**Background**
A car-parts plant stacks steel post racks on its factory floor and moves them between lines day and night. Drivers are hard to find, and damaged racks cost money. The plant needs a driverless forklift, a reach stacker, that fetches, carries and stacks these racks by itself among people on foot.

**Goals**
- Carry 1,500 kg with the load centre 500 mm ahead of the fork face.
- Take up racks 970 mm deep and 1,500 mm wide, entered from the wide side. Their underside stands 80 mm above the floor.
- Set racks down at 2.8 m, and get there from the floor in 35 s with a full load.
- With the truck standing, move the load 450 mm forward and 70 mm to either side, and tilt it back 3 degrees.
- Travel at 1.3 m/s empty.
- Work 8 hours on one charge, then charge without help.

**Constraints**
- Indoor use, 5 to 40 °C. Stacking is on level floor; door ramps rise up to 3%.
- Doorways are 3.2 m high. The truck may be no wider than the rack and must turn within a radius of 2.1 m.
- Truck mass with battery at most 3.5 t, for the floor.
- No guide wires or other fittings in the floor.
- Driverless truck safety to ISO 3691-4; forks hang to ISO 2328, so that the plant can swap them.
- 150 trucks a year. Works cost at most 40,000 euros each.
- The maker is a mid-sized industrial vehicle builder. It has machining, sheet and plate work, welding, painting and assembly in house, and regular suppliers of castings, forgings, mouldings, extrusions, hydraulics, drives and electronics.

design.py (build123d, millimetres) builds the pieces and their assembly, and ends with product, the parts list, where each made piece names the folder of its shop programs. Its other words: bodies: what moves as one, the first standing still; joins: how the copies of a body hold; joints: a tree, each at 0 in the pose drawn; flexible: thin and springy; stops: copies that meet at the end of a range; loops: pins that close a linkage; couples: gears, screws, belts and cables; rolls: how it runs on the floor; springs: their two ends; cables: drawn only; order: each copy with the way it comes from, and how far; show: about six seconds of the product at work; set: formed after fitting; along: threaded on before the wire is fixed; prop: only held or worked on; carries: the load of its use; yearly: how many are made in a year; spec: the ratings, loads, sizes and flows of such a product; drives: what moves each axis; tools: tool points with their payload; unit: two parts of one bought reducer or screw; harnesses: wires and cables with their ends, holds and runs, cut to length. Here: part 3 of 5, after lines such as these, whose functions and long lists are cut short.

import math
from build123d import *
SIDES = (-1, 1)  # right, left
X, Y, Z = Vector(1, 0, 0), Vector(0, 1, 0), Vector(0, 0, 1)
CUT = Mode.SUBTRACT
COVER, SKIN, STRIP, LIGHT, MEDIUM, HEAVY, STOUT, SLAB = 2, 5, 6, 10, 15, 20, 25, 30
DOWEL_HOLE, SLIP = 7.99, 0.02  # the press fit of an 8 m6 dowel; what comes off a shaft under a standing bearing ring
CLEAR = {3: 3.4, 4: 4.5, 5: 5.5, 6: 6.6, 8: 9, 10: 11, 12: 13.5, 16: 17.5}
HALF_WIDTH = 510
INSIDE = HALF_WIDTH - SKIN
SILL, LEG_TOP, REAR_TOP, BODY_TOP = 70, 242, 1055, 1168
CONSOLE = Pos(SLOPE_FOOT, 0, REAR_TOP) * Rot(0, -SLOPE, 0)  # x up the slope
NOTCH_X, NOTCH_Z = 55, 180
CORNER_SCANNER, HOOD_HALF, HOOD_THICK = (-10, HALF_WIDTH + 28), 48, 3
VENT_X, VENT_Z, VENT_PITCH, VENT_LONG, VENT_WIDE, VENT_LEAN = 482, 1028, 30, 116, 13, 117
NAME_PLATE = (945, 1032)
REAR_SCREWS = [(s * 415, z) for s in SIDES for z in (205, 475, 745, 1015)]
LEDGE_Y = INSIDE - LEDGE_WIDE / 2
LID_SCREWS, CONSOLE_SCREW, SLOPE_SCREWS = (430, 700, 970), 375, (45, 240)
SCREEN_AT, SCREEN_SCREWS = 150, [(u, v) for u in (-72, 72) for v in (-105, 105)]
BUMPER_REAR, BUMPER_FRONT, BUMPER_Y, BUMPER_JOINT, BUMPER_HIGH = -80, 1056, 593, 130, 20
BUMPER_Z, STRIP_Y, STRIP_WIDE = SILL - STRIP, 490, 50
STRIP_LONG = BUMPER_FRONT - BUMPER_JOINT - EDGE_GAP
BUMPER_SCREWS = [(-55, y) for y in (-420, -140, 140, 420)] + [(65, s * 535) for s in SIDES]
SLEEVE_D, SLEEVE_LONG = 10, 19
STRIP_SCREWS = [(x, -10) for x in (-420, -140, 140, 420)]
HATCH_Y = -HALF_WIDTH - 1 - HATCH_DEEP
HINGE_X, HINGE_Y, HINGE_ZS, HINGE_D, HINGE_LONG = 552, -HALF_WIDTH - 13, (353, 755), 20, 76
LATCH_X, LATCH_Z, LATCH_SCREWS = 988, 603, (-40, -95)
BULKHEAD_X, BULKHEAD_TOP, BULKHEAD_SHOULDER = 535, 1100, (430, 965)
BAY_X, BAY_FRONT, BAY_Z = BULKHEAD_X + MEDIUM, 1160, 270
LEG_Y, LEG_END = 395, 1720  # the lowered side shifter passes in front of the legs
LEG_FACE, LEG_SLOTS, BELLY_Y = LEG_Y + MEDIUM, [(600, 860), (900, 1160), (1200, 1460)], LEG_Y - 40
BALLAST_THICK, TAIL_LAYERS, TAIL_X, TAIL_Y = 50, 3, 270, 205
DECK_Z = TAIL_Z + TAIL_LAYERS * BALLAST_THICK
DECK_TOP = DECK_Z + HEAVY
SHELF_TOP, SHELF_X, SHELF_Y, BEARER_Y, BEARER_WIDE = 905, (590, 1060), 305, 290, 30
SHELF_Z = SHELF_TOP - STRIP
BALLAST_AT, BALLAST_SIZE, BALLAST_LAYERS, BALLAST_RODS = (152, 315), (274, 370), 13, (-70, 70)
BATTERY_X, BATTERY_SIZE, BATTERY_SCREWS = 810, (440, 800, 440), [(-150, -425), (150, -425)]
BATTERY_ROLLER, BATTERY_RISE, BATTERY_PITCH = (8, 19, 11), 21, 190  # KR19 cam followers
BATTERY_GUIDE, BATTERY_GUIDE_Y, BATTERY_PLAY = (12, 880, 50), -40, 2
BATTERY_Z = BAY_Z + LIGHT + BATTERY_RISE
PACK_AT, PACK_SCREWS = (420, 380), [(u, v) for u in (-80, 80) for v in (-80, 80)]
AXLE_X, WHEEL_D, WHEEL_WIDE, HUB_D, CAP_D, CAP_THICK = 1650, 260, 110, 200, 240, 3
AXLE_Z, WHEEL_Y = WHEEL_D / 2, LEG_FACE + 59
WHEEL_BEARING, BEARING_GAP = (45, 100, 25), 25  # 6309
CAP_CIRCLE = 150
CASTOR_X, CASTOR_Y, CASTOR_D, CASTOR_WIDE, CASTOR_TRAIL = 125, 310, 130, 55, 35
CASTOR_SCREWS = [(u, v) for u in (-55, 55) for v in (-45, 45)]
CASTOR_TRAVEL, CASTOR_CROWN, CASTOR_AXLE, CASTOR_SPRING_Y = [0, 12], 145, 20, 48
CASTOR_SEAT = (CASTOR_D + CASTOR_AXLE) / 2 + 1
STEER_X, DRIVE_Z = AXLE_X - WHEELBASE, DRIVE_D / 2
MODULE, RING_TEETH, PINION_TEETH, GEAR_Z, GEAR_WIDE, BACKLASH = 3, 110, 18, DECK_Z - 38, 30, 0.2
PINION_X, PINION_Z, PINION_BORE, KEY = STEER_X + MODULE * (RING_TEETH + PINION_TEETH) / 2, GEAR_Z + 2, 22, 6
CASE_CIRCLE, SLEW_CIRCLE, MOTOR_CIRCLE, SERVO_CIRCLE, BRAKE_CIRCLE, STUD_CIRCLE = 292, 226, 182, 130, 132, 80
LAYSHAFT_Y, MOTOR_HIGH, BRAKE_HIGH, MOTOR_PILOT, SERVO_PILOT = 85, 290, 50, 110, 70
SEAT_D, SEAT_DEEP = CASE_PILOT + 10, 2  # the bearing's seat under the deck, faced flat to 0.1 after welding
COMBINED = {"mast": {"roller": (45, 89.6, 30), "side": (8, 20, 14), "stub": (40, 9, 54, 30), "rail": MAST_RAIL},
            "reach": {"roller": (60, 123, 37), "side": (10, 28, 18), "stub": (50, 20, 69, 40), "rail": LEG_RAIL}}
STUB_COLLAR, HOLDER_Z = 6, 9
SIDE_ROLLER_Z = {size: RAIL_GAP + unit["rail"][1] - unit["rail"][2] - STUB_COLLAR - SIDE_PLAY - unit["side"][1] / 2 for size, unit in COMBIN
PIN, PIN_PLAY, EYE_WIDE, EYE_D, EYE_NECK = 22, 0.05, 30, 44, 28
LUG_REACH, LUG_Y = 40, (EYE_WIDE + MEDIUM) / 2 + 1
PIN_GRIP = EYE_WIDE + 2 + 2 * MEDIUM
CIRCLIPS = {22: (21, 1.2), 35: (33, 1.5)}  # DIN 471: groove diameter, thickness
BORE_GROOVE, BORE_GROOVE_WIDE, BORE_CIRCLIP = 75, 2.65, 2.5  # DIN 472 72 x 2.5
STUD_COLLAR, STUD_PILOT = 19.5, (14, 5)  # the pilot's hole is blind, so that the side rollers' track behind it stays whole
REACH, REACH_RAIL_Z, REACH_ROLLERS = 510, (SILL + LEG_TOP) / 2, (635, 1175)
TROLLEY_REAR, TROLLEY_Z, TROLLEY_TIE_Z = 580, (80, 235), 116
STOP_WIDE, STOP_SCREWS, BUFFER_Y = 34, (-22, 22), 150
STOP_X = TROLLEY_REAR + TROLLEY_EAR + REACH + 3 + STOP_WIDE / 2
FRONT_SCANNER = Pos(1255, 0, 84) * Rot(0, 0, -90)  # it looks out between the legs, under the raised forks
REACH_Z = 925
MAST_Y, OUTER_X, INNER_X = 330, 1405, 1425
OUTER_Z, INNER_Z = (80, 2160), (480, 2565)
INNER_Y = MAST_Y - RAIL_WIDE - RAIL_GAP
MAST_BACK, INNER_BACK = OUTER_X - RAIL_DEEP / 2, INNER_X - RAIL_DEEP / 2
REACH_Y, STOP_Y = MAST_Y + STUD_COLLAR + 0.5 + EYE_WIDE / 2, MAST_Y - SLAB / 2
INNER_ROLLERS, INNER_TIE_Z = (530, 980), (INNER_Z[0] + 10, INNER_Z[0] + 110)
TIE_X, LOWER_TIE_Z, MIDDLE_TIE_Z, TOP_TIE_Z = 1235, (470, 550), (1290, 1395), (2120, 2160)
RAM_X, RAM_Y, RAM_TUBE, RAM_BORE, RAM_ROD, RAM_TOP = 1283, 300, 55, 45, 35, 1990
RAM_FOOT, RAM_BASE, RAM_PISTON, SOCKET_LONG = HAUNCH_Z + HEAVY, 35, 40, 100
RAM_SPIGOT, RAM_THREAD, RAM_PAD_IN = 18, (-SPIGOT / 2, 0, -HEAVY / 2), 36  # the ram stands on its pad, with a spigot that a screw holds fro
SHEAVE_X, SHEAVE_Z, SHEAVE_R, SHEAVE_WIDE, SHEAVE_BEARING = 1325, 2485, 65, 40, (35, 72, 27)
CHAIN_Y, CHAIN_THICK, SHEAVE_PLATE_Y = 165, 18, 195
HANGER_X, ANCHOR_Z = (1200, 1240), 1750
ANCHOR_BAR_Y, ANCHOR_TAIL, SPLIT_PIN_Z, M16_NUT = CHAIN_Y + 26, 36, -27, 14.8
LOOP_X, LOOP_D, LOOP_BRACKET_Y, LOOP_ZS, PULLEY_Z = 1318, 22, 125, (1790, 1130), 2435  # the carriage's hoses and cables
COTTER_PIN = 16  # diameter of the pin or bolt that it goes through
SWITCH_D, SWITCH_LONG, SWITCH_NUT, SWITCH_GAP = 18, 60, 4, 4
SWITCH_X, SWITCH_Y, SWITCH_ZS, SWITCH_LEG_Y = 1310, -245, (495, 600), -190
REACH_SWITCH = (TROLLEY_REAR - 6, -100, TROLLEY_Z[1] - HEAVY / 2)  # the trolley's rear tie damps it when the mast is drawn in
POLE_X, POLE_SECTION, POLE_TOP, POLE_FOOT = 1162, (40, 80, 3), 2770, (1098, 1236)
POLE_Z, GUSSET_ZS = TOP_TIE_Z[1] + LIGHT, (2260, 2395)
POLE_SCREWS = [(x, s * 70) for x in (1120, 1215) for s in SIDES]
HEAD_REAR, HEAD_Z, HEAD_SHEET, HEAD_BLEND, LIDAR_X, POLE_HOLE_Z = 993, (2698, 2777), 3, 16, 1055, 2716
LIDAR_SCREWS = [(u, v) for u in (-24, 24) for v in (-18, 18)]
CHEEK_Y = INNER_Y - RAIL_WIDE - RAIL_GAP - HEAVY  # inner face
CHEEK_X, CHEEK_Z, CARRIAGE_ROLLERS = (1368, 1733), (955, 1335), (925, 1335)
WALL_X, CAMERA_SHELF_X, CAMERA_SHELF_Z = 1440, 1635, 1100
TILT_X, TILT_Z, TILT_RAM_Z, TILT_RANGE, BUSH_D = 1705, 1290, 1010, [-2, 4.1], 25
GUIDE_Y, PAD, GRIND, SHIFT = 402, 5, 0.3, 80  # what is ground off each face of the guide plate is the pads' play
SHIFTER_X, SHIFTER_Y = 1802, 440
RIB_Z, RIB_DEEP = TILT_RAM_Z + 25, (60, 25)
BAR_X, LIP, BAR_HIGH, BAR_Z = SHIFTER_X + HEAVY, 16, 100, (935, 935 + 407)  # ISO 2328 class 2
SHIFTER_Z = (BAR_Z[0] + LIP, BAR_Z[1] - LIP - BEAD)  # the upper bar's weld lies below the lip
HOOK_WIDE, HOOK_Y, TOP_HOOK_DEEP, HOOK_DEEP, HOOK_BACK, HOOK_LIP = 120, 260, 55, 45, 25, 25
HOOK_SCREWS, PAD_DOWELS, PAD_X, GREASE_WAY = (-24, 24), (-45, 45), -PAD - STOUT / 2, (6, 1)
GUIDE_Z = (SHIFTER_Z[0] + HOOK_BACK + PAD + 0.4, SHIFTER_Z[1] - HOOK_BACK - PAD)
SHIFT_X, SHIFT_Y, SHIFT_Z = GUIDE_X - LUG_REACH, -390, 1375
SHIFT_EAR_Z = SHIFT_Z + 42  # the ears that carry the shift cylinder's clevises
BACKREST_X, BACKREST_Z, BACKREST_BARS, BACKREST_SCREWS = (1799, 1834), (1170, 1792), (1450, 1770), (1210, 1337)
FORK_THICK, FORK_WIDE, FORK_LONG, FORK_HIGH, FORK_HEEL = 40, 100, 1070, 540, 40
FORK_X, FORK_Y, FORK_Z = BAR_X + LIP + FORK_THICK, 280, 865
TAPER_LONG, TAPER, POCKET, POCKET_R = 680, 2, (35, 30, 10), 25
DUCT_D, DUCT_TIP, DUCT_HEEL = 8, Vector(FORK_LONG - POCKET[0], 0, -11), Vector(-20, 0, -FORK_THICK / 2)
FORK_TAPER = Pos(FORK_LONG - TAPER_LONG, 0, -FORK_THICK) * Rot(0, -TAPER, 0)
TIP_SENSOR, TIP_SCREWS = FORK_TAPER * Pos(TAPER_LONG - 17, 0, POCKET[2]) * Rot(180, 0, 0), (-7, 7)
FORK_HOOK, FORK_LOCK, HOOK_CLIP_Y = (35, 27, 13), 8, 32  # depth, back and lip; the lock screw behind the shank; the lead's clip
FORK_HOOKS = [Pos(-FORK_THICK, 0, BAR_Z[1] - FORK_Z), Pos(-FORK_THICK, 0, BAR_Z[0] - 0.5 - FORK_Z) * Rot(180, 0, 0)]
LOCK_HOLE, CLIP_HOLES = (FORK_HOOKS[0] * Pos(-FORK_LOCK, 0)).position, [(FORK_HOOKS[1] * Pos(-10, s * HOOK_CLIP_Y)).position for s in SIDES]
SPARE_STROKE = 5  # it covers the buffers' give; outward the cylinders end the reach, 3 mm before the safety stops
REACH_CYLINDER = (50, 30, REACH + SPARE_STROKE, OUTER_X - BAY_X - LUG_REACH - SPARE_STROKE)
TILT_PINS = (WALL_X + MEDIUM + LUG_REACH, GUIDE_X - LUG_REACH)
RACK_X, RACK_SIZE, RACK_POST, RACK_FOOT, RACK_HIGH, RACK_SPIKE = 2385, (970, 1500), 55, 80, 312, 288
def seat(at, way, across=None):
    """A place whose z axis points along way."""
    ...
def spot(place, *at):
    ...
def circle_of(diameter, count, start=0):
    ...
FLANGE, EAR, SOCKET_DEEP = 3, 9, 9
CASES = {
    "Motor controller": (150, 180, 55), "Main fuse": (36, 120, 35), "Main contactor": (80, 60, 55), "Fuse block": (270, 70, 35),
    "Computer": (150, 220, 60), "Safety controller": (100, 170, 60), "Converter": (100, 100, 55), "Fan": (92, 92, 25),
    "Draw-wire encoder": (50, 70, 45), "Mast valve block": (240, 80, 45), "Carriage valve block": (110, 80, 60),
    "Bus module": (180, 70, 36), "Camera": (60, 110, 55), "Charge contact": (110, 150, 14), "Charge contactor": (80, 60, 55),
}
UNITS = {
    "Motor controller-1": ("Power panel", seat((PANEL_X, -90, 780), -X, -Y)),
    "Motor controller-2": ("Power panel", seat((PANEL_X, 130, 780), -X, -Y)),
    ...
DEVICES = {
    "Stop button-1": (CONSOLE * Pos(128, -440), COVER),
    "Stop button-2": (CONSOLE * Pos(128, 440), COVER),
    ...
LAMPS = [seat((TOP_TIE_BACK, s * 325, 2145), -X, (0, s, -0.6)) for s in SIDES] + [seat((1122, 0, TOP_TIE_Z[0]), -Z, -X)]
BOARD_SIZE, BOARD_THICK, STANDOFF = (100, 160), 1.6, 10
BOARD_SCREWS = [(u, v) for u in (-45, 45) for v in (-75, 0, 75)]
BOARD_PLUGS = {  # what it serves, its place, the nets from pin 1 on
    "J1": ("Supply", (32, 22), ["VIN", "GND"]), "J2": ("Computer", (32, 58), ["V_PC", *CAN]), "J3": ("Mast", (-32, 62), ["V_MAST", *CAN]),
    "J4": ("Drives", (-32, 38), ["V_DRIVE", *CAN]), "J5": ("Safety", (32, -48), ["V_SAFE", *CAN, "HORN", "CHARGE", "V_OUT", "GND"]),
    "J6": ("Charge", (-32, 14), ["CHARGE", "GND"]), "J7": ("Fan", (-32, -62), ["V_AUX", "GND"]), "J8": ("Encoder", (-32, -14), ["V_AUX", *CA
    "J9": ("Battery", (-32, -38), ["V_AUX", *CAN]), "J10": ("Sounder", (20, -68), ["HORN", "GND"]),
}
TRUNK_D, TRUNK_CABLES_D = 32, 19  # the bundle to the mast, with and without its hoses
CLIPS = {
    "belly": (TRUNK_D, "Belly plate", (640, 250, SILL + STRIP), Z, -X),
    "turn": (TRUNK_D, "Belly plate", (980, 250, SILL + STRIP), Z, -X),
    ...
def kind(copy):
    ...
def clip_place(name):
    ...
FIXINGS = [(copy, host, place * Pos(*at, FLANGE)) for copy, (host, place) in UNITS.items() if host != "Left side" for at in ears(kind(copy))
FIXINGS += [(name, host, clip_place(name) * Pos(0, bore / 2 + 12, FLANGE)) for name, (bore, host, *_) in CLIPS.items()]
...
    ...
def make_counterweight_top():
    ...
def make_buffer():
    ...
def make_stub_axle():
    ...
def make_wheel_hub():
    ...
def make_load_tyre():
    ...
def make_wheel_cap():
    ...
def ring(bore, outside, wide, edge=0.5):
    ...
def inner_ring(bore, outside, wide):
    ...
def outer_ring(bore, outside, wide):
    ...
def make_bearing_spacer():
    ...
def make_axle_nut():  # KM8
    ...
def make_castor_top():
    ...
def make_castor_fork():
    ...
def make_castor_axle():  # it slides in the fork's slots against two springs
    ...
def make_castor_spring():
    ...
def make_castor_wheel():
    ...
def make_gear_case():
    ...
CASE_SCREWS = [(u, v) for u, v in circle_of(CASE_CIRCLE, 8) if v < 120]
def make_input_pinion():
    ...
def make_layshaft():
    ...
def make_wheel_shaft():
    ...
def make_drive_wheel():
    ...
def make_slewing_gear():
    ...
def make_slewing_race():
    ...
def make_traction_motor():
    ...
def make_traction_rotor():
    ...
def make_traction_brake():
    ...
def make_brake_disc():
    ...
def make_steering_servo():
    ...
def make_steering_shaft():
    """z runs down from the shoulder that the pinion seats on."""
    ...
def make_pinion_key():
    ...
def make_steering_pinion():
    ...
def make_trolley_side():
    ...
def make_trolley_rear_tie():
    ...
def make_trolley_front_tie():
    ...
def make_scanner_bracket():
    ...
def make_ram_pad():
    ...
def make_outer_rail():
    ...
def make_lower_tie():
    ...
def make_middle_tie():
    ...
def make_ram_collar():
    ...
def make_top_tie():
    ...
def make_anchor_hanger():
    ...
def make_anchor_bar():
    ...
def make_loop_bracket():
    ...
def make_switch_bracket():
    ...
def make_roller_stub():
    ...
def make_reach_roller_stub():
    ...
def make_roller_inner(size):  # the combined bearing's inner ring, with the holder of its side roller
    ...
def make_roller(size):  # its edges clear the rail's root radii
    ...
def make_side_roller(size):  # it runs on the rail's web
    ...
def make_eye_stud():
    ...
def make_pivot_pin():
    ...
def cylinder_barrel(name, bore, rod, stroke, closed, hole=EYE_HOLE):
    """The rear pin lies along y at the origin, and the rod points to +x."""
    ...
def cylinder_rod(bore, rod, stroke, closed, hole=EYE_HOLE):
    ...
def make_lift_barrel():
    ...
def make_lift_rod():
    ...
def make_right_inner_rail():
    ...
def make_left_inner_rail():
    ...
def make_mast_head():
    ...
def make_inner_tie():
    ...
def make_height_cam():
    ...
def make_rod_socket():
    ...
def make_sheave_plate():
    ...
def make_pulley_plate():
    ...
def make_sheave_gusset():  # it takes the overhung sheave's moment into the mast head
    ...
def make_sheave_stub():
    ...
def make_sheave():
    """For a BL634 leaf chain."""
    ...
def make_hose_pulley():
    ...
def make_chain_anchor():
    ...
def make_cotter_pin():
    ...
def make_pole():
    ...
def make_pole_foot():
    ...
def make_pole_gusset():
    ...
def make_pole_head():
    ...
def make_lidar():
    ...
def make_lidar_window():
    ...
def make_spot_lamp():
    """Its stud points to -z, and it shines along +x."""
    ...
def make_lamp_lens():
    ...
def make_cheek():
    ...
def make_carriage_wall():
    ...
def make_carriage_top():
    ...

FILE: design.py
def make_guide_plate(stock=0):  # its faces and both edges are the ground, bare track of the slide pads
    with BuildPart() as plate:
        with BuildSketch(Plane.YZ.offset(-stock)):
            rect(-GUIDE_Y, GUIDE_Y, GUIDE_Z[0] - stock, GUIDE_Z[1] + stock)
            rect(-100, 100, GUIDE_Z[1] - 2, GUIDE_Z[1] + 2, mode=CUT)  # the wheel runs out here
            outline((-75, GUIDE_Z[1] - 10), (75, GUIDE_Z[1] - 10), (40, SHIFT_EAR_Z, 10), (-40, SHIFT_EAR_Z, 10))
            rect(-150, 150, 1075, 1220, 20, CUT)
        extrude(amount=STOUT - 2 * (GRIND - stock))
    return plate.part


def make_guide_rib():  # it leads the tilt cylinder's push out to the lower pads
    middle, end = RIB_DEEP
    with BuildPart() as rib:
        with BuildSketch():
            outline(*both_sides((0, GUIDE_Y - 20), (-end, GUIDE_Y - 40), (-end, CHEEK_Y - 5), (-middle, CHEEK_Y - 50)))
        extrude(amount=STOUT)
    return rib.part


# A hook's z points away from the guide plate, and its x toward the forks; the upper pair is welded on, the lower pair screwed
HOOKS = [Pos(SHIFTER_X, s * HOOK_Y, z) * Rot(turn, 0, 0) for z, turn in ((SHIFTER_Z[1] - HOOK_BACK, 0), (SHIFTER_Z[0] + HOOK_BACK, 180)) for s in SIDES]


def make_shifter_plate():
    z0, z1 = SHIFTER_Z
    with BuildPart() as plate:
        with BuildSketch(Plane.YZ):
            rect(-SHIFTER_Y, SHIFTER_Y, z0, z1)
            for s in SIDES:
                rect(s * (SHIFTER_Y - 100), s * SHIFTER_Y, z1 - 40, SHIFT_EAR_Z, 10)
            rect(70 - SHIFTER_Y, SHIFTER_Y - 70, z0 + 100, z1 - 100, 20, CUT)
            rect(-45, 45, z0 - 20, z0 + 18, 5, CUT)  # the forks' lower hooks pass here
            holes(12, [tuple(spot(hook, 0, v, HOOK_BACK / 2))[1:] for hook in HOOKS[2:] for v in HOOK_SCREWS])
        extrude(amount=HEAVY)
        for s in SIDES:
            bores(10, [(HEAVY / 2, s * SHIFTER_Y, z) for z in BACKREST_SCREWS], Y * -s, 23)
            bores(8.5, [(HEAVY / 2, s * SHIFTER_Y, z) for z in BACKREST_SCREWS], Y * -s, 29)
    return plate.part


def make_shift_lug():  # a pair of them reaches over the guide plate to the shift cylinder's rod
    with BuildPart() as lug:
        with BuildSketch(Plane.XZ):
            outline(*both_sides((SHIFT_X - SHIFTER_X, 38), (25, 23, 22)))
            Circle(PIN / 2, mode=CUT)
        extrude(amount=MEDIUM / 2, both=True)
    return lug.part


def make_upper_fork_bar():
    with BuildPart() as bar:
        Box(LIP, 2 * SHIFTER_Y, BAR_HIGH)
        bores(9.5, [(LIP / 2 - FORK_LOCK, s * y, BAR_HIGH / 2) for s in SIDES for y in (FORK_Y - 160, FORK_Y - 80, FORK_Y)], -Z, 12)  # the forks' settings
    return bar.part


def make_lower_fork_bar():
    with BuildPart() as bar:
        Box(LIP, SHIFTER_Y - 45, BAR_HIGH)
    return bar.part


def pad_hook(deep, screws):
    with BuildPart() as hook:
        with BuildSketch(Plane.XZ):
            rect(-deep, 0, -HOOK_LIP, HOOK_BACK)
            rect(-STOUT - 2 * PAD - 0.2, 0, -HOOK_LIP, 0, mode=CUT)
        extrude(amount=HOOK_WIDE / 2, both=True)
        bores(CLEAR[12], [(0, v, HOOK_BACK / 2) for v in screws], -X, deep)
        bores(DOWEL_HOLE, [(PAD_X, v, 0) for v in PAD_DOWELS], Z, HOOK_BACK)
        bores(6, [(PAD_X, 0, 0)], Z, HOOK_BACK)  # the grease nipple
    return hook.part


def make_top_hook():
    return pad_hook(TOP_HOOK_DEEP, ())


def make_shifter_hook():
    return pad_hook(HOOK_DEEP, HOOK_SCREWS)


def make_slide_pad():
    wide, deep = GREASE_WAY
    with BuildPart() as pad:
        with BuildSketch(Plane.XZ):
            rect(-STOUT - 2 * PAD, 0, -HOOK_LIP, 0)
            rect(-PAD - STOUT, -PAD, -HOOK_LIP, -PAD, mode=CUT)
        extrude(amount=HOOK_WIDE / 2, both=True)
        with BuildSketch(Plane.XY.offset(deep - PAD)), Locations((PAD_X, 0)):  # the grease way runs across the floor and down both lips
            SlotOverall(STOUT + 2 * deep, wide)
        extrude(amount=-HOOK_LIP, mode=CUT)
        bores(3.5, [(PAD_X, 0, 0)], -Z, PAD)
        bores(8.3, [(PAD_X, v, 0) for v in PAD_DOWELS], -Z, PAD)
    return pad.part


def make_grease_nipple():  # DIN 71412 A
    with BuildPart() as nipple:
        turned((0, -5), (3, -5), (3, 3), (2.4, 5), (3.25, 7), (2, 10), (0, 10))
        hexagon(7, 0, 3)
    return nipple.part


def make_backrest_side():
    with BuildPart() as side:
        with BuildSketch(Plane.XZ):
            rect(*BACKREST_X, *BACKREST_Z, 6)
            holes(CLEAR[10], [(SHIFTER_X + HEAVY / 2, z) for z in BACKREST_SCREWS])
        extrude(amount=LIGHT / 2, both=True)
    return side.part


def make_backrest_bar():
    with BuildPart() as bar:
        Box(LIGHT, 2 * SHIFTER_Y, 40)
    return bar.part


def make_backrest_slat():
    with BuildPart() as slat:
        Box(LIGHT, 30, BACKREST_BARS[1] - BACKREST_BARS[0] - 40)
    return slat.part


def make_fork():
    """The origin is where the blade's top and the shank's face would meet."""
    long, wide, deep = POCKET
    tapered = Plane(FORK_TAPER * Rot(90, 0, 0))
    with BuildPart() as fork:
        with BuildSketch(Plane.XZ):
            folded(FORK_THICK, (FORK_LONG, 0), (0, 0, FORK_HEEL), (0, FORK_HIGH))
        extrude(amount=FORK_WIDE / 2, both=True)
        with BuildSketch(tapered):
            rect(-10, TAPER_LONG + 10, -FORK_THICK, 0)
        extrude(amount=FORK_WIDE, both=True, mode=CUT)
        bores(DUCT_D, [DUCT_HEEL], (DUCT_TIP - DUCT_HEEL).normalized(), (DUCT_TIP - DUCT_HEEL).length)
        with BuildSketch(tapered):
            rect(TAPER_LONG - long - POCKET_R, TAPER_LONG + 2 * POCKET_R, deep - 3 * POCKET_R, deep, POCKET_R)
        extrude(amount=wide / 2, both=True, mode=CUT)
        with Locations(*[TIP_SENSOR * Pos(0, v) for v in TIP_SCREWS]):
            Hole(1.5, 12)
        reach, back, lip = FORK_HOOK
        for hook in FORK_HOOKS:  # ISO 2328 class 2
            with BuildSketch(Plane(hook * Rot(90, 0, 0))):
                rect(-reach, 0, -lip, back)
                rect(-LIP - 0.5, 0, -lip, 0, mode=CUT)
            extrude(amount=FORK_WIDE / 2 - 10, both=True)
        bores(8, [LOCK_HOLE], Z, back)
        bores(6, CLIP_HOLES, -Z, back)
    return fork.part


def make_tip_sensor():
    with BuildPart() as sensor:
        with BuildSketch():
            RectangleRounded(28, 24, 2)
            holes(CLEAR[3], [(0, v) for v in TIP_SCREWS])
        extrude(amount=POCKET[2] - 1)
        bores(6, [(0, v, 3) for v in TIP_SCREWS], Z, POCKET[2])
    return sensor.part


RACK_POSTS = [(u * (RACK_SIZE[0] - RACK_POST) / 2, v * (RACK_SIZE[1] - RACK_POST) / 2) for u in SIDES for v in SIDES]


def make_post_rack():
    """z = 0 lies on the forks."""
    x, y = RACK_POSTS[-1]
    with BuildPart() as rack:
        with BuildSketch(Plane.XY.offset(-RACK_FOOT)):
            with Locations(*RACK_POSTS):
                RectangleRounded(RACK_POST, RACK_POST, 5)
        extrude(amount=RACK_FOOT + RACK_HIGH)
        for s in SIDES:
            block(-x, x, s * y - 20, s * y + 20, 0, 80)
            block(-x, x, s * y - 20, s * y + 20, -RACK_FOOT, 20 - RACK_FOOT)
            block(-25, 25, s * y - 20, s * y + 20, -RACK_FOOT, 0)
            with BuildSketch(Plane.XZ.offset(s * y)):
                for u in SIDES:
                    outline((u * x, 80), (u * (x - 110), 80), (u * (x - 25), 220), (u * x, 220))
            extrude(amount=4, both=True)
        for u in (40 - x, 0, x - 40):
            block(u - 25, u + 25, -y, y, 0, 80)
        bores(44, [(*at, RACK_HIGH) for at in RACK_POSTS], -Z, 100)
    return rack.part


def make_rack_post():
    return ring(38, 44, RACK_SPIKE + 100)


# ---------------------------------------------------------------- supply, controls and sensors

def make_battery():
    long, wide, high = BATTERY_SIZE
    with BuildPart() as battery:
        with BuildSketch():
            RectangleRounded(long, wide, 10)
        extrude(amount=high)
        block(0, 180, -390, -150, high, high + 70)  # the management unit
        block(-50, 180, -150, 190, high, high + 70)
        block(-180, 180, -wide / 2 - 45, 20 - wide / 2, -BATTERY_RISE, 0)  # the foot that is screwed down
        block(-70, 70, -wide / 2, 20 - wide / 2, 320, 360, CUT)  # a grip
        bores(CLEAR[10], BATTERY_SCREWS, -Z, BATTERY_RISE)
        sockets("Battery")
    return battery.part


def make_power_pack():  # tank, pump block with filter and relief valve, motor
    with BuildPart() as pack:
        with BuildSketch():
            RectangleRounded(184, 184, 12)
            holes(CLEAR[8], PACK_SCREWS)
        extrude(amount=10)
        turned((0, 10), (90, 10), (90, 335, 12), (0, 335))
        block(-70, 70, -70, 70, 335, 400)
        turned((0, 400), (85, 400), (85, 655, 10), (0, 655))
        block(-42, 42, -91, -65, 542, 578)
        block(60, 106, -64, -36, 345, 385)  # the filter and filler neck rises under the lid
        boss(32, (92, -50, 345), Z, 275)
        boss(38, (92, -50, 620), Z, 20)
        sockets("Power pack")
    return pack.part


def make_unit(name):
    long, wide, high = CASES[name]
    with BuildPart() as unit:
        case(name)
        if name in ("Computer", "Converter"):  # cooling fins
            with Locations((-15 * (name == "Converter"), 0, high)), GridLocations(1, 12, 1, wide // 12 - 1):
                Box(long - 50, 6, 16, mode=CUT)
        if name == "Fan":
            with BuildSketch():
                Circle(42)
                Circle(18, mode=CUT)
                with PolarLocations(30, 7):
                    Rectangle(34, 9, rotation=25, mode=CUT)
            extrude(amount=high, mode=CUT)
        if name == "Camera":
            bores(24, [(long / 2, v, high / 2) for v in (-32, 0, 32)], -X, 2)
        if name == "Charge contact":
            for v in (-35, 35):
                block(-45, 45, v - 20, v + 20, high, high + 2)
        if name == "Bus module":
            bores(12, PORTS[name]["bus out"][1], -Y, SOCKET_DEEP)
            boss(8, *PORTS[name]["bus out"][1], -Y, SOCKET_DEEP)
        if name == "Draw-wire encoder":
            boss(12, (0, wide / 2, high / 2), Y, 10)
        if name == "Mast valve block":  # solenoids
            for s in SIDES:
                boss(26, (s * long / 2, 0, 28), X * s, 50)
            for u in (-70, -25, 20):  # lift, lowering and blocking valves
                boss(34, (u, 0, high), Z, 40)
        if name == "Carriage valve block":
            for v in (-19, 19):
                boss(34, (-32, v, high), Z, 40)
    return unit.part


def make_scanner():
    with BuildPart() as scanner:
        with BuildSketch():
            RectangleRounded(86, 86, 24)
        extrude(amount=50)
        sockets("Scanner")
        bores(6, SCANNER_SCREWS, Z, 10)
    return scanner.part


def make_scanner_window():
    with BuildPart() as window:
        turned((0, 0), (28, 0), (37, 36), (42, 36), (42, 54, 4), (0, 54))
    return window.part


def make_touch_screen():
    with BuildPart() as screen:
        with BuildSketch():
            RectangleRounded(165, 235, 8)
        extrude(amount=9)
        block(-62, 62, -97, 97, -25, 0)
        block(-60, 60, -96, 96, 8.5, 9, CUT)
        sockets("Touch screen")
        bores(4, SCREEN_SCREWS, Z, 7)
    return screen.part


DEVICE_DEEP = 36


def panel_device(*head):
    with BuildPart() as device:
        turned((0, -DEVICE_DEEP), (10, -DEVICE_DEEP), (10, -20), (11, -20), (11, 0), *head)
    return device.part


def make_stop_button():
    return panel_device((15, 0), (15, 11), (8, 11), (8, 18), (0, 18))


def make_stop_button_head():
    with BuildPart() as head:
        turned((0, 18), (20, 18), (20, 34, 8), (0, 34))
    return head.part


def make_safety_switch():  # it senses along +z
    with BuildPart() as switch:
        turned((0, -SWITCH_LONG), (SWITCH_D / 2, -SWITCH_LONG, 2), (SWITCH_D / 2, 0, 1), (0, 0))
    return switch.part


def make_terminator():
    with BuildPart() as plug:
        turned((0, 0.5), (4.2, 0.5), (4.2, 1 - SOCKET_DEEP), (6, 1 - SOCKET_DEEP), (6, 0), (7.5, 0), (7.5, 14), (6, 16), (6, 34, 2), (0, 34))
    return plug.part

def make_interface_board():
    with BuildPart() as board:
        with BuildSketch():
            Rectangle(*BOARD_SIZE)
            holes(3.2, BOARD_SCREWS)
            with Locations(BOARD_PLUGS["J1"][1]):
                holes(3, [(s * 6.2, -6) for s in SIDES])  # the pegs of the Mega-Fit header
        extrude(amount=BOARD_THICK)
    return board.part


def energy_chain(moving):  # it lies on its side on the belly plate; its links are drawn as two rigid lengths
    near, far = (CLIPS[name][2][1] for name in ("reach fixed", "reach moving"))
    r, floor, y, end = (near - far) / 2, SILL + STRIP + 0.5 * moving, far if moving else near, CHAIN_ENDS[moving]
    u, v, w = spot(CHAIN_SCREWS[moving], 0, 0, -FLANGE / 2)
    links = [Pos(x, y) * Rot(0, 0, 90) for x in range(end - 8, CHAIN_BEND_X + 8, -CHAIN_PITCH)]
    with BuildPart() as chain:
        with BuildSketch(Plane.XY.offset(floor), Plane.XY.offset(TROLLEY_TIE_Z - FLANGE)):
            rect(CHAIN_BEND_X, end, y - 22, y + 22)
            if not moving:
                links += [Pos(CHAIN_BEND_X, near - r) * Rot(0, 0, turn) * Pos(r, 0) for turn in range(100, 270, 20)]
                with Locations((CHAIN_BEND_X, near - r)):
                    Circle(r + 22)
                    Circle(r - 22, mode=CUT)
                rect(CHAIN_BEND_X, end, far - 22, near - 22, mode=CUT)
        extrude(amount=FLANGE)
        with BuildSketch(Plane.XY.offset(floor)):
            with Locations(*links), Locations((-19.5, 0), (19.5, 0)):
                Rectangle(3, 14)
        extrude(amount=TROLLEY_TIE_Z - floor)
        with BuildSketch(Plane.XY.offset(w)):
            rect(end - 30, u + 12, v - 11, v + 11, 3)
            holes(CLEAR[6], [(u, v)])
        extrude(amount=FLANGE / 2, both=True)
    return chain.part


def make_grommet(hole, thick):
    r = hole / 2
    with BuildPart() as grommet:
        turned((r - 3, -2, 1.5), (r + 2, -2), (r + 2, 0), (r, 0), (r, thick), (r + 2, thick), (r + 2, thick + 2), (r - 3, thick + 2, 1.5))
    return grommet.part


def make_wire_eye():
    with BuildPart() as stud:
        turned((0, -9), (3, -9), (3, 0), (6, 0), (6, 3), (0, 3))
        boss(12, (0, -2, 8), Y, 4)
        bores(6, [(0, -2, 8)], Y, 4)
    return stud.part


def make_bumper_sleeve():  # it squeezes the rubber by a tenth
    with BuildPart() as tube:
        turned((3.2, 0), (SLEEVE_D / 2, 0), (SLEEVE_D / 2, 1 - SLEEVE_LONG), (9, 1 - SLEEVE_LONG), (9, -SLEEVE_LONG), (3.2, -SLEEVE_LONG))
    return tube.part


def make_clip(bore):
    """DIN 3016. The bundle runs along x."""
    r = bore / 2
    with BuildPart() as clip:
        with BuildSketch(Plane.YZ):
            rect(0, r + 20, 0, FLANGE)
            with Locations((0, r + FLANGE)):
                Circle(r + FLANGE - 0.5)
                Circle(r, mode=CUT)
        extrude(amount=8, both=True)
        bores(CLEAR[6], [(0, r + 12, 0)], Z, FLANGE)
    return clip.part


# ---------------------------------------------------------------- fasteners

def hexagon(flats, z0, z1, mode=Mode.ADD):
    with BuildSketch(Plane.XY.offset(z0)) as section:
        RegularPolygon(flats / 2, 6, major_radius=False, rotation=30)
    extrude(section.sketch, z1 - z0, mode=mode)


def cap_screw(size, long):
    head, key = {3: (5.5, 2.5), 4: (7, 3), 6: (10, 5), 8: (13, 6), 10: (16, 8), 12: (18, 10)}[size]
    with BuildPart() as screw:
        turned((0, -long), (size / 2, -long), (size / 2, 0), (head / 2, 0), (head / 2, 0.9 * size), (head / 2 - 0.1 * size, size), (0, size))
        hexagon(key, 0.45 * size, size, CUT)
    return screw.part


def button_screw(size, long):
    head, high, key = {5: (9.5, 2.75, 3), 6: (10.5, 3.3, 4)}[size]
    with BuildPart() as screw:
        turned((0, -long), (size / 2, -long), (size / 2, 0), (head / 2, 0), (head / 2, high, high - 0.5), (0, high))
        hexagon(key, 0.4 * high, high, CUT)
    return screw.part


def hex_nut(size, flats, high):
    with BuildPart() as nut:
        hexagon(flats, 0, high)
        bores(size, [(0, 0, 0)], Z, high)
    return nut.part


def make_setting_screw():
    with BuildPart() as screw:
        turned((0, -20), (4, -20), (5, -19), (5, 0), (0, 0))
        hexagon(5, -6, 0, CUT)
    return screw.part


def make_standoff():
    with BuildPart() as standoff:
        hexagon(5.5, 0, STANDOFF)
        boss(3, (0, 0, 0), -Z, 5)
        bores(3, [(0, 0, STANDOFF)], -Z, 8)
    return standoff.part


def make_tie_rod():
    with BuildPart() as rod:
        boss(16, (0, 0, 0), -Z, 700)
    return rod.part


def make_dowel():
    with BuildPart() as dowel:
        boss(8, (0, 0, 0), Z, 28)
    return dowel.part


def circlip(size):
    groove, thick = CIRCLIPS[size]
    with BuildPart() as clip:
        with BuildSketch():
            Circle(size / 2 + 2.5)
            rect(groove / 2 - 2, size / 2 + 4.5, -6, 6, 2)
            Circle(groove / 2, mode=CUT)
            rect(0, size, -0.8, 0.8, mode=CUT)
            holes(2, [(size / 2 + 2, v) for v in (-3.3, 3.3)])
        extrude(amount=thick)
    return clip.part


def make_bore_circlip():
    r = BORE_GROOVE / 2
    with BuildPart() as clip:
        with BuildSketch():
            Circle(r)
            holes(BORE_GROOVE - 10.2, [(1.3, 0)])
            rect(r - 7.8, r - 2, -11, 11)
            rect(0, r, -4.8, 4.8, mode=CUT)
            holes(3, [(r - 5, v) for v in (-7.8, 7.8)])
        extrude(amount=BORE_CIRCLIP)
    return clip.part


# ---------------------------------------------------------------- places

def pair(x, y, z):
    """Right and left."""
    return [Pos(x, s * y, z) for s in SIDES]


def flipped(z):
    """Right and left for a piece that is drawn as the left one."""
    return [Pos(0, 0, z) * Rot(180, 0, 0), Pos(0, 0, z)]


def outward(x, y, z):
    """Right and left, with z pointing away from the centre line."""
    return [seat((x, s * y, z), Y * s, X) for s in SIDES]


def on(places, *offsets):
    return [place * Pos(*offset) for place in places for offset in offsets]


def copies(piece, places):
    return [place * piece for place in places]


UNDER = Rot(180, 0, 0)
WHEELS = outward(AXLE_X, WHEEL_Y, AXLE_Z)
WHEEL_BEARINGS = on(WHEELS, (0, 0, -BEARING_GAP / 2 - WHEEL_BEARING[2]), (0, 0, BEARING_GAP / 2))
CASTORS = pair(CASTOR_X, CASTOR_Y, 0)
STRIPS = [Pos(BUMPER_FRONT - STRIP_LONG / 2, s * STRIP_Y, BUMPER_Z) * Rot(0, 0, 90 - 90 * s) for s in SIDES]
SLEEVES = on([Pos(0, 0, BUMPER_Z)], *BUMPER_SCREWS) + on(STRIPS, *STRIP_SCREWS)
BALLAST_TOP = on(pair(*BALLAST_AT, DECK_TOP + BALLAST_LAYERS * BALLAST_THICK), *[(u, 0) for u in BALLAST_RODS])
OUTER_RAILS = [Pos(OUTER_X, s * MAST_Y, 0) * Rot(0, 0, 90 + 90 * s) for s in SIDES]
STUBS = {"reach": [p for x in REACH_ROLLERS for p in outward(x, MAST_Y, REACH_RAIL_Z)],
         "mast": [*[p for z in INNER_ROLLERS for p in outward(OUTER_X, INNER_Y, z)], *[p for z in CARRIAGE_ROLLERS for p in outward(INNER_X, CHEEK_Y + HEAVY, z)]]}
ROLLERS = {size: [stub * Pos(0, 0, STUB_COLLAR) * Rot(0, 0, 90 * (size == "mast")) for stub in STUBS[size]] for size in COMBINED}  # x along the rail
SIDE_ROLLERS = {size: on(ROLLERS[size], (0, 0, SIDE_ROLLER_Z[size])) for size in COMBINED}
# Each switch: its face, and the back and the front of the plate that its nuts clamp
SWITCHES = [(seat(REACH_SWITCH, X), BULKHEAD_X, BAY_X), *[(seat((INNER_BACK - MEDIUM - SWITCH_GAP, SWITCH_Y, z), X), SWITCH_X, SWITCH_X + STRIP) for z in SWITCH_ZS]]
SWITCH_NUTS = [face * Pos(0, 0, x - face.position.X) for face, back, front in SWITCHES for x in (back - SWITCH_NUT, front)]
RAMS = [Pos(RAM_X, s * RAM_Y, RAM_FOOT) * Rot(0, 0, s * 90) for s in SIDES]  # their ports look inboard
BATTERY_GUIDES = [Pos(BATTERY_X + s * ((BATTERY_SIZE[0] + BATTERY_GUIDE[0]) / 2 + BATTERY_PLAY), BATTERY_GUIDE_Y, BAY_Z + LIGHT) * Rot(0, 0, 90 + 90 * s) for s in SIDES]
BATTERY_ROLLERS = [guide * seat(at, X) for guide in BATTERY_GUIDES for at in ROLLER_SEATS]
SHEAVES = [*[place * UNDER for place in outward(SHEAVE_X, CHAIN_Y, SHEAVE_Z)], seat((LOOP_X, 0, PULLEY_Z), -X)]  # the third is the hose pulley
ANCHORS = pair(SHEAVE_X - SHEAVE_R, CHAIN_Y, ANCHOR_Z) + pair(SHEAVE_X + SHEAVE_R, CHAIN_Y, CHEEK_Z[0])
CLEVISES = [*pair(BAY_X + LUG_REACH, REACH_Y, REACH_Z), Pos(TILT_PINS[0], 0, TILT_RAM_Z), Pos(TILT_PINS[1], 0, TILT_RAM_Z) * Rot(0, 0, 180),
            *[Pos(SHIFT_X, y, SHIFT_Z) * Rot(0, 0, 180) * Rot(90, 0, 0) for y in (0, SHIFT_Y)]]
PINS = on([*outward(BAY_X + LUG_REACH, REACH_Y, REACH_Z), *[seat((x, 0, TILT_RAM_Z), Y, Z) for x in TILT_PINS],
           *[place * UNDER for place in outward(TILT_X, CHEEK_Y + HEAVY / 2, TILT_Z)], *[Pos(SHIFT_X, y, SHIFT_Z) * UNDER for y in (0, SHIFT_Y)]], (0, 0, -PIN_GRIP / 2))
STUDS = outward(OUTER_X, MAST_Y, REACH_Z)
LATCH = seat((LATCH_X, HATCH_Y, LATCH_Z), -Y, X)
MOTOR, SERVO = Pos(STEER_X, 0, DECK_TOP), Pos(PINION_X, 0, DECK_TOP)
PINION = Pos(PINION_X, 0, PINION_Z + GEAR_WIDE) * Rot(0, 0, 180 / PINION_TEETH) * UNDER
FORKS = pair(FORK_X, FORK_Y, FORK_Z)
LIDAR = Pos(LIDAR_X, 0, HEAD_Z[1])
PLACES = {
    **{copy: place for copy, (_, place) in UNITS.items()},
    "Battery-1": Pos(BATTERY_X, 0, BATTERY_Z), "Power pack-1": Pos(*PACK_AT, DECK_TOP), "Touch screen-1": CONSOLE * Pos(SCREEN_AT, 0),
    "Traction motor-1": MOTOR, "Traction brake-1": MOTOR * Pos(0, 0, MOTOR_HIGH), "Steering servo-1": SERVO,
    "Scanner-1": scanner_place(-1), "Scanner-2": scanner_place(1), "Scanner-3": FRONT_SCANNER,
    "Reach barrel-1": Pos(OUTER_X, -REACH_Y, REACH_Z) * Rot(0, 0, 180), "Reach barrel-2": Pos(OUTER_X, REACH_Y, REACH_Z) * Rot(0, 0, 180),
    "Tilt barrel-1": CLEVISES[2], "Shift barrel-1": Pos(SHIFT_X, 0, SHIFT_Z) * Rot(0, 0, -90) * Rot(90, 0, 0),
    **{copy: place for copy, (place, _) in DEVICES.items()},
}
CLIP_NAMES = {TRUNK_D: "Trunk clip", 22: "Hose clip", TRUNK_CABLES_D: "Mast cable clip", 16: "Bundle clip", 12: "Loom clip", 6: "Cable clip"}


def places(name):
    return [place for copy, place in PLACES.items() if kind(copy) == name]


def units(name):
    return copies(make_unit(name), places(name))


def grommets(name):
    hole, thick, seats = GROMMETS[name]
    return copies(make_grommet(hole, thick), [place for _, place in seats])


def clips(bore):
    return copies(make_clip(bore), [clip_place(name) for name, clip in CLIPS.items() if clip[0] == bore])


def clip_copy(name):
    bore = CLIPS[name][0]
    return f"{CLIP_NAMES[bore]}-{[other for other, clip in CLIPS.items() if clip[0] == bore].index(name) + 1}"


def screws_of(*held):
    return [f"Fixing screw-{k + 1}" for k, (what, _, _) in enumerate(FIXINGS) if what in held]


def pattern(places, spots, z, turn=Rot()):
    """Screws whose heads bear at the height z."""
    return [place * Pos(u, v, z) * turn for place in places for u, v in spots]


if __name__ == "__main__":
    m3, m4, m6, m8, m10 = cap_screw(3, 8), cap_screw(4, 8), cap_screw(6, 12), cap_screw(8, 20), cap_screw(10, 30)
    m5, button, m16_nut = button_screw(5, 8), button_screw(6, 12), hex_nut(16, 24, M16_NUT)
    assembly = Compound(children=[
        Pos(BULKHEAD_X, 0, 0) * make_bulkhead(),  # Bulkhead-1
        *copies(make_leg_plate(), pair(0, LEG_Y + MEDIUM / 2, 0)),  # Leg plate
        *copies(make_stub_axle(), outward(AXLE_X, LEG_FACE, AXLE_Z)),  # Stub axle
        *copies(make_reach_rail(), [seat((0, s * LEG_Y, REACH_RAIL_Z), X, Z * s) for s in SIDES]),  # Reach rail
        *copies(make_leg_top(), pair(0, (LEG_Y + INSIDE) / 2, LEG_TOP)),  # Leg top
        *copies(make_wheel_guard(), pair(AXLE_X, (LEG_FACE + INSIDE) / 2, AXLE_Z)),  # Wheel guard
        Pos(0, 0, SILL) * make_belly_plate(),  # Belly plate-1
        Pos(0, 0, BAY_Z) * make_battery_floor(),  # Battery floor-1
        *copies(make_battery_guide(), BATTERY_GUIDES),  # Battery guide
        Pos(BATTERY_X, BATTERY_SIZE[1] / 2, BAY_Z + LIGHT) * make_battery_stop(),  # Battery stop-1
        *copies(make_battery_roller_stud(), BATTERY_ROLLERS),  # Battery roller stud
        *copies(ring(14.1, *BATTERY_ROLLER[1:]), on(BATTERY_ROLLERS, (0, 0, 0.6))),  # Battery roller
        *copies(hex_nut(8, 13, 6.8), pattern(BATTERY_ROLLERS, [(0, 0)], -BATTERY_GUIDE[0], UNDER)),  # Battery roller nut
        Pos(0, 0, DECK_Z) * make_drive_deck(),  # Drive deck-1
        *copies(make_deck_gusset(), pair(0, LEG_Y, 0)),  # Deck gusset
        Pos() * make_rear_apron(),  # Rear apron-1
        *copies(make_tail_weight(), [place for k in range(TAIL_LAYERS) for place in flipped(DECK_Z - (k + 0.5) * BALLAST_THICK)]),  # Tail weight
        *copies(make_castor_plate(), flipped(NOTCH_Z + HEAVY / 2)),  # Castor plate
        Pos() * make_right_side(),  # Right side-1
        Pos() * make_left_side(),  # Left side-1
        Pos() * make_front_wall(),  # Front wall-1
        *copies(make_shelf_bearer(), pair(0, BEARER_Y, SHELF_Z)),  # Shelf bearer
        *copies(make_lid_ledge(), pair(0, LEDGE_Y, BODY_TOP - COVER)),  # Lid ledge
        *copies(make_console_ledge(), [CONSOLE * place for place in pair(0, LEDGE_Y, -COVER)]),  # Console ledge
        *copies(make_cylinder_lug(), on(CLEVISES[:-1], (0, -LUG_Y), (0, LUG_Y))),  # Cylinder lug
        Pos(0, 0, BUMPER_Z) * make_bumper_plate(),  # Bumper plate-1
        *copies(make_bumper_rail(), STRIPS),  # Bumper rail
        *copies(make_scanner_hood(), flipped(NOTCH_Z - HOOD_THICK / 2)),  # Scanner hood
        Pos(0, 0, BUMPER_Z) * make_rear_bumper(),  # Rear bumper-1
        *copies(make_side_bumper(), STRIPS),  # Side bumper
        *copies(make_safety_edge(), flipped(BUMPER_Z - BUMPER_HIGH / 2)),  # Safety edge
        *copies(make_bumper_sleeve(), SLEEVES),  # Bumper sleeve
        *copies(button_screw(6, 25), pattern(SLEEVES, [(0, 0)], -SLEEVE_LONG, UNDER)),  # Bumper screw
        *copies(make_counterweight(), [place for k in range(BALLAST_LAYERS - 1) for place in pair(*BALLAST_AT, DECK_TOP + k * BALLAST_THICK)]),  # Counterweight
        *copies(make_counterweight_top(), pair(*BALLAST_AT, DECK_TOP + (BALLAST_LAYERS - 1) * BALLAST_THICK)),  # Counterweight top
        *copies(make_tie_rod(), on(BALLAST_TOP, (0, 0, 32))),  # Tie rod
        *copies(ring(17, 30, 3, 0.2), BALLAST_TOP),  # Tie rod washer
        *copies(m16_nut, on(BALLAST_TOP, (0, 0, 3))),  # Tie rod nut
        *copies(make_buffer(), [seat((BAY_X, s * BUFFER_Y, TROLLEY_Z[1] - 10), X) for s in SIDES]),  # Buffer
        *copies(make_reach_stop(), pair(STOP_X, STOP_Y, BAY_Z)),  # Reach stop
        *copies(m10, pattern(pair(STOP_X, STOP_Y, BAY_Z), [(0, v) for v in STOP_SCREWS], LIGHT)),  # Stop screw

        Pos() * make_console(),  # Console-1
        Pos(0, 0, BODY_TOP - COVER) * make_lid(),  # Lid-1
        Pos(-COVER, 0, 0) * make_rear_cover(),  # Rear cover-1
        *copies(button, [CONSOLE * p for u in SLOPE_SCREWS for p in pair(u, LEDGE_Y, 0)] + pair(CONSOLE_SCREW, LEDGE_Y, BODY_TOP)),  # Console screw
        *copies(button, [p for x in LID_SCREWS for p in pair(x, LEDGE_Y, BODY_TOP)]),  # Lid screw
        *copies(m5, [seat((-COVER, y, z), -X) for y, z in REAR_SCREWS]),  # Rear cover screw
        *copies(make_filter_mat(), pair(VENT_X + 2.5 * VENT_PITCH, INSIDE - SKIN / 2, VENT_Z)),  # Filter mat
        Pos(NAME_PLATE[0], -HALF_WIDTH, NAME_PLATE[1]) * make_name_plate(),  # Name plate-1
        Pos(0, HATCH_Y, 0) * make_hatch(),  # Hatch-1
        *copies(make_hinge_pin_half(), [Pos(HINGE_X, HINGE_Y, z) for z in HINGE_ZS]),  # Hinge pin half
        *copies(make_hinge_socket_half(), [Pos(HINGE_X, HINGE_Y, z) for z in HINGE_ZS]),  # Hinge socket half
        LATCH * make_latch_housing(),  # Latch housing-1
        LATCH * make_latch_handle(),  # Latch handle-1
        LATCH * Pos(0, 0, HATCH_Y + INSIDE) * make_latch_tongue(),  # Latch tongue-1
        *copies(m4, pattern([LATCH], [(0, v) for v in LATCH_SCREWS], -COVER, UNDER) + pattern([LATCH], [(0, 0)], HATCH_Y + INSIDE - 4.8, UNDER)),  # Latch screw
        LATCH * Pos(0, 0, HATCH_Y + INSIDE - 4.8) * ring(4.3, 9, 0.8, 0.1),  # Latch washer-1

        *copies(make_wheel_hub(), WHEELS),  # Wheel hub
        *copies(make_load_tyre(), WHEELS),  # Load tyre
        *copies(inner_ring(*WHEEL_BEARING), WHEEL_BEARINGS),  # Wheel bearing inner
        *copies(outer_ring(*WHEEL_BEARING), WHEEL_BEARINGS),  # Wheel bearing outer
        *copies(make_bearing_spacer(), on(WHEELS, (0, 0, -BEARING_GAP / 2))),  # Bearing spacer
        *copies(make_axle_nut(), on(WHEELS, (0, 0, BEARING_GAP / 2 + WHEEL_BEARING[2]))),  # Axle nut
        *copies(make_wheel_cap(), on(WHEELS, (0, 0, WHEEL_WIDE / 2))),  # Wheel cap
        *copies(button, pattern(WHEELS, circle_of(CAP_CIRCLE, 4, 45), WHEEL_WIDE / 2 + CAP_THICK)),  # Wheel cap screw
        *copies(make_castor_top(), CASTORS),  # Castor top
        *copies(make_castor_fork(), CASTORS),  # Castor fork
        *copies(make_castor_axle(), on(CASTORS, (-CASTOR_TRAIL, 0, CASTOR_D / 2))),  # Castor axle
        *copies(make_castor_spring(), on(CASTORS, *[(-CASTOR_TRAIL, s * CASTOR_SPRING_Y, CASTOR_SEAT) for s in SIDES])),  # Castor spring
        *copies(make_castor_wheel(), on(CASTORS, (-CASTOR_TRAIL, 0, CASTOR_D / 2))),  # Castor wheel
        *copies(m10, pattern(CASTORS, CASTOR_SCREWS, NOTCH_Z - MEDIUM, UNDER)),  # Castor screw

        Pos(STEER_X, 0, 0) * make_gear_case(),  # Gear case-1
        Pos(STEER_X, LAYSHAFT_Y, 0) * make_layshaft(),  # Layshaft-1
        Pos(STEER_X, 0, DRIVE_Z) * make_wheel_shaft(),  # Wheel shaft-1
        Pos(STEER_X, 0, DRIVE_Z) * make_drive_wheel(),  # Drive wheel-1
        *copies(m10, [seat((STEER_X + u, 5, DRIVE_Z + v), -Y) for u, v in circle_of(STUD_CIRCLE, 5)]),  # Drive wheel screw
        Pos(STEER_X, 0, GEAR_Z) * make_slewing_gear(),  # Slewing gear-1
        Pos(STEER_X, 0, DECK_Z + SEAT_DEEP) * make_slewing_race(),  # Slewing race-1
        *copies(m10, pattern([Pos(STEER_X, 0, GEAR_Z)], CASE_SCREWS, -15, UNDER)),  # Gear case screw
        *copies(cap_screw(12, 40), pattern([MOTOR], circle_of(SLEW_CIRCLE, 8, 22.5), 0)),  # Slewing screw
        *copies(make_dowel(), pattern([MOTOR], circle_of(SLEW_CIRCLE, 2), -28)),  # Slewing dowel
        MOTOR * make_traction_motor(),  # Traction motor-1
        MOTOR * make_traction_rotor(),  # Traction rotor-1
        MOTOR * Pos(0, 0, -92) * make_input_pinion(),  # Input pinion-1
        PLACES["Traction brake-1"] * make_traction_brake(),  # Traction brake-1
        PLACES["Traction brake-1"] * Pos(0, 0, 0.2) * make_brake_disc(),  # Brake disc-1
        *copies(cap_screw(6, 60), pattern([MOTOR], circle_of(BRAKE_CIRCLE, 3, 60), MOTOR_HIGH + BRAKE_HIGH)),  # Brake screw
        SERVO * make_steering_servo(),  # Steering servo-1
        PINION * make_steering_shaft(),  # Steering shaft-1
        PINION * make_steering_pinion(),  # Steering pinion-1
        PINION * Pos(PINION_BORE / 2 - 0.5, 0, 14.5) * make_pinion_key(),  # Pinion key-1
        PINION * Pos(0, 0, GEAR_WIDE + 0.15) * circlip(PIN),  # Pinion circlip-1
        PLACES["Power pack-1"] * make_power_pack(),  # Power pack-1
        *copies(m8, pattern([MOTOR], circle_of(MOTOR_CIRCLE, 4, 45), 10) + pattern([SERVO], circle_of(SERVO_CIRCLE, 4, 45), 10) + pattern(places("Power pack"), PACK_SCREWS, 10)),  # Motor screw

        *copies(make_outer_rail(), OUTER_RAILS),  # Outer rail
        *copies(make_trolley_side(), pair(0, MAST_Y - SLAB / 2, 0)),  # Trolley side
        Pos(0, 0, TROLLEY_Z[1]) * make_trolley_rear_tie(),  # Trolley rear tie-1
        Pos(0, 0, TROLLEY_TIE_Z) * make_trolley_front_tie(),  # Trolley front tie-1
        Pos() * make_scanner_bracket(),  # Scanner bracket-1
        *copies(make_ram_pad(), flipped(RAM_FOOT - HEAVY / 2)),  # Ram pad
        Pos() * make_lower_tie(),  # Lower tie-1
        Pos() * make_middle_tie(),  # Middle tie-1
        Pos() * make_top_tie(),  # Top tie-1
        *copies(make_ram_collar(), flipped(MIDDLE_TIE_Z[1] + LIGHT / 2)),  # Ram collar
        *copies(make_anchor_hanger(), pair(0, CHAIN_Y, 0)),  # Anchor hanger
        Pos(0, 0, ANCHOR_Z) * make_anchor_bar(),  # Anchor bar-1
        Pos(0, -LOOP_BRACKET_Y, 0) * make_loop_bracket(),  # Loop bracket-1
        Pos() * make_switch_bracket(),  # Switch bracket-1
        *copies(make_roller_stub(), STUBS["mast"]),  # Roller stub
        *copies(make_roller_inner("mast"), ROLLERS["mast"]),  # Roller inner
        *copies(make_roller("mast"), ROLLERS["mast"]),  # Roller
        *copies(make_side_roller("mast"), SIDE_ROLLERS["mast"]),  # Side roller
        *copies(make_reach_roller_stub(), STUBS["reach"]),  # Reach roller stub
        *copies(make_roller_inner("reach"), ROLLERS["reach"]),  # Reach roller inner
        *copies(make_roller("reach"), ROLLERS["reach"]),  # Reach roller
        *copies(make_side_roller("reach"), SIDE_ROLLERS["reach"]),  # Reach side roller
        *copies(make_setting_screw(), pattern(ROLLERS["mast"] + ROLLERS["reach"], [(0, 0)], HOLDER_Z - 20, UNDER)),  # Setting screw
        *copies(make_eye_stud(), STUDS),  # Eye stud
        *copies(cylinder_barrel("Reach barrel", *REACH_CYLINDER), places("Reach barrel")),  # Reach barrel
        *copies(cylinder_rod(*REACH_CYLINDER), on(places("Reach barrel"), (SPARE_STROKE, 0))),  # Reach rod
        *copies(make_pivot_pin(), PINS),  # Pivot pin
        *copies(circlip(PIN), on(PINS, (0, 0, PIN_GRIP + 0.55))),  # Pin circlip
        *copies(circlip(PIN), on(STUDS, (0, 0, STUD_COLLAR + EYE_WIDE + 1.05))),  # Stud circlip
        *copies(make_lift_barrel(), RAMS),  # Lift barrel
        *copies(make_lift_rod(), pair(RAM_X, RAM_Y, INNER_Z[1])),  # Lift rod
        *copies(cap_screw(8, 35), [p * UNDER for p in outward(RAM_X, RAM_Y - RAM_PAD_IN, RAM_FOOT - HEAVY / 2)]),  # Ram screw
        *copies(cap_screw(10, 40), pair(RAM_X, RAM_Y, INNER_Z[1] + STOUT)),  # Rod screw

        Pos(INNER_X, -INNER_Y, 0) * make_right_inner_rail(),  # Right inner rail-1
        Pos(INNER_X, INNER_Y, 0) * Rot(0, 0, 180) * make_left_inner_rail(),  # Left inner rail-1
        Pos(0, 0, INNER_Z[1]) * make_mast_head(),  # Mast head-1
        Pos(INNER_BACK, 0, 0) * make_inner_tie(),  # Inner tie-1
        Pos(INNER_BACK, SWITCH_Y, 0) * make_height_cam(),  # Height cam-1
        *copies(make_rod_socket(), pair(RAM_X, RAM_Y, INNER_Z[1] - SOCKET_LONG)),  # Rod socket
        *copies(make_sheave_plate(), pair(SHEAVE_X, SHEAVE_PLATE_Y + HEAVY / 2, SHEAVE_Z)),  # Sheave plate
        *copies(make_sheave_gusset(), [Pos(SHEAVE_X, s * (SHEAVE_PLATE_Y + HEAVY), INNER_Z[1]) * Rot(0, 0, 90 - 90 * s) for s in SIDES]),  # Sheave gusset
        Pos(LOOP_X + SHEAVE_PLATE_Y - CHAIN_Y + HEAVY / 2, 0, PULLEY_Z) * Rot(0, 0, 90) * make_pulley_plate(),  # Pulley plate-1
        *copies(make_sheave_stub(), on(SHEAVES, (0, 0, CHAIN_Y - SHEAVE_PLATE_Y))),  # Sheave stub
        *copies(make_sheave(), SHEAVES[:2]),  # Sheave
        SHEAVES[2] * make_hose_pulley(),  # Hose pulley-1
        *copies(inner_ring(*SHEAVE_BEARING), on(SHEAVES, (0, 0, -SHEAVE_BEARING[2] / 2))),  # Sheave bearing inner

        *copies(outer_ring(*SHEAVE_BEARING), on(SHEAVES, (0, 0, -SHEAVE_BEARING[2] / 2))),  # Sheave bearing outer
        *copies(circlip(SHEAVE_BEARING[0]), on(SHEAVES, (0, 0, SHEAVE_BEARING[2] / 2 + 0.15))),  # Sheave circlip
        *copies(make_bore_circlip(), on(SHEAVES, (0, 0, SHEAVE_BEARING[2] / 2 + 0.15))),  # Bore circlip
        *copies(make_chain_anchor(), ANCHORS),  # Chain anchor
        *copies(m16_nut, on(ANCHORS, (0, 0, HEAVY)) + [place * UNDER for place in ANCHORS]),  # Anchor nut
        *copies(hex_nut(16, 24, 8), pattern(ANCHORS, [(0, 0)], -M16_NUT, UNDER)),  # Anchor lock nut
        *copies(make_cotter_pin(), [place * seat((0, -COTTER_PIN / 2, SPLIT_PIN_Z), -Y, X) for place in ANCHORS]),  # Anchor split pin

        Pos(0, 0, TOP_TIE_Z[1]) * make_pole_foot(),  # Pole foot-1
        Pos(POLE_X, 0, 0) * make_pole(),  # Pole-1
        *copies(make_pole_gusset(), pair(0, (POLE_SECTION[1] + SKIN) / 2, 0)),  # Pole gusset
        Pos() * make_pole_head(),  # Pole head-1
        *copies(m8, pattern([Pos()], POLE_SCREWS, POLE_Z)),  # Pole screw
        LIDAR * make_lidar(),  # Lidar-1
        LIDAR * Pos(0, 0, 22) * make_lidar_window(),  # Lidar window-1
        *copies(m4, pattern([LIDAR], LIDAR_SCREWS, -HEAD_SHEET, UNDER)),  # Lidar screw
        *copies(make_spot_lamp(), LAMPS),  # Spot lamp
        *copies(make_lamp_lens(), [place * seat((24, 0, 36), X) for place in LAMPS[:2]]),  # Blue lens
        LAMPS[2] * seat((24, 0, 36), X) * make_lamp_lens(),  # Red lens-1

        *copies(make_cheek(), pair(0, CHEEK_Y + HEAVY / 2, 0)),  # Cheek
        Pos(WALL_X, 0, 0) * make_carriage_wall(),  # Carriage wall-1
        Pos(0, 0, CHEEK_Z[1]) * make_carriage_top(),  # Carriage top-1
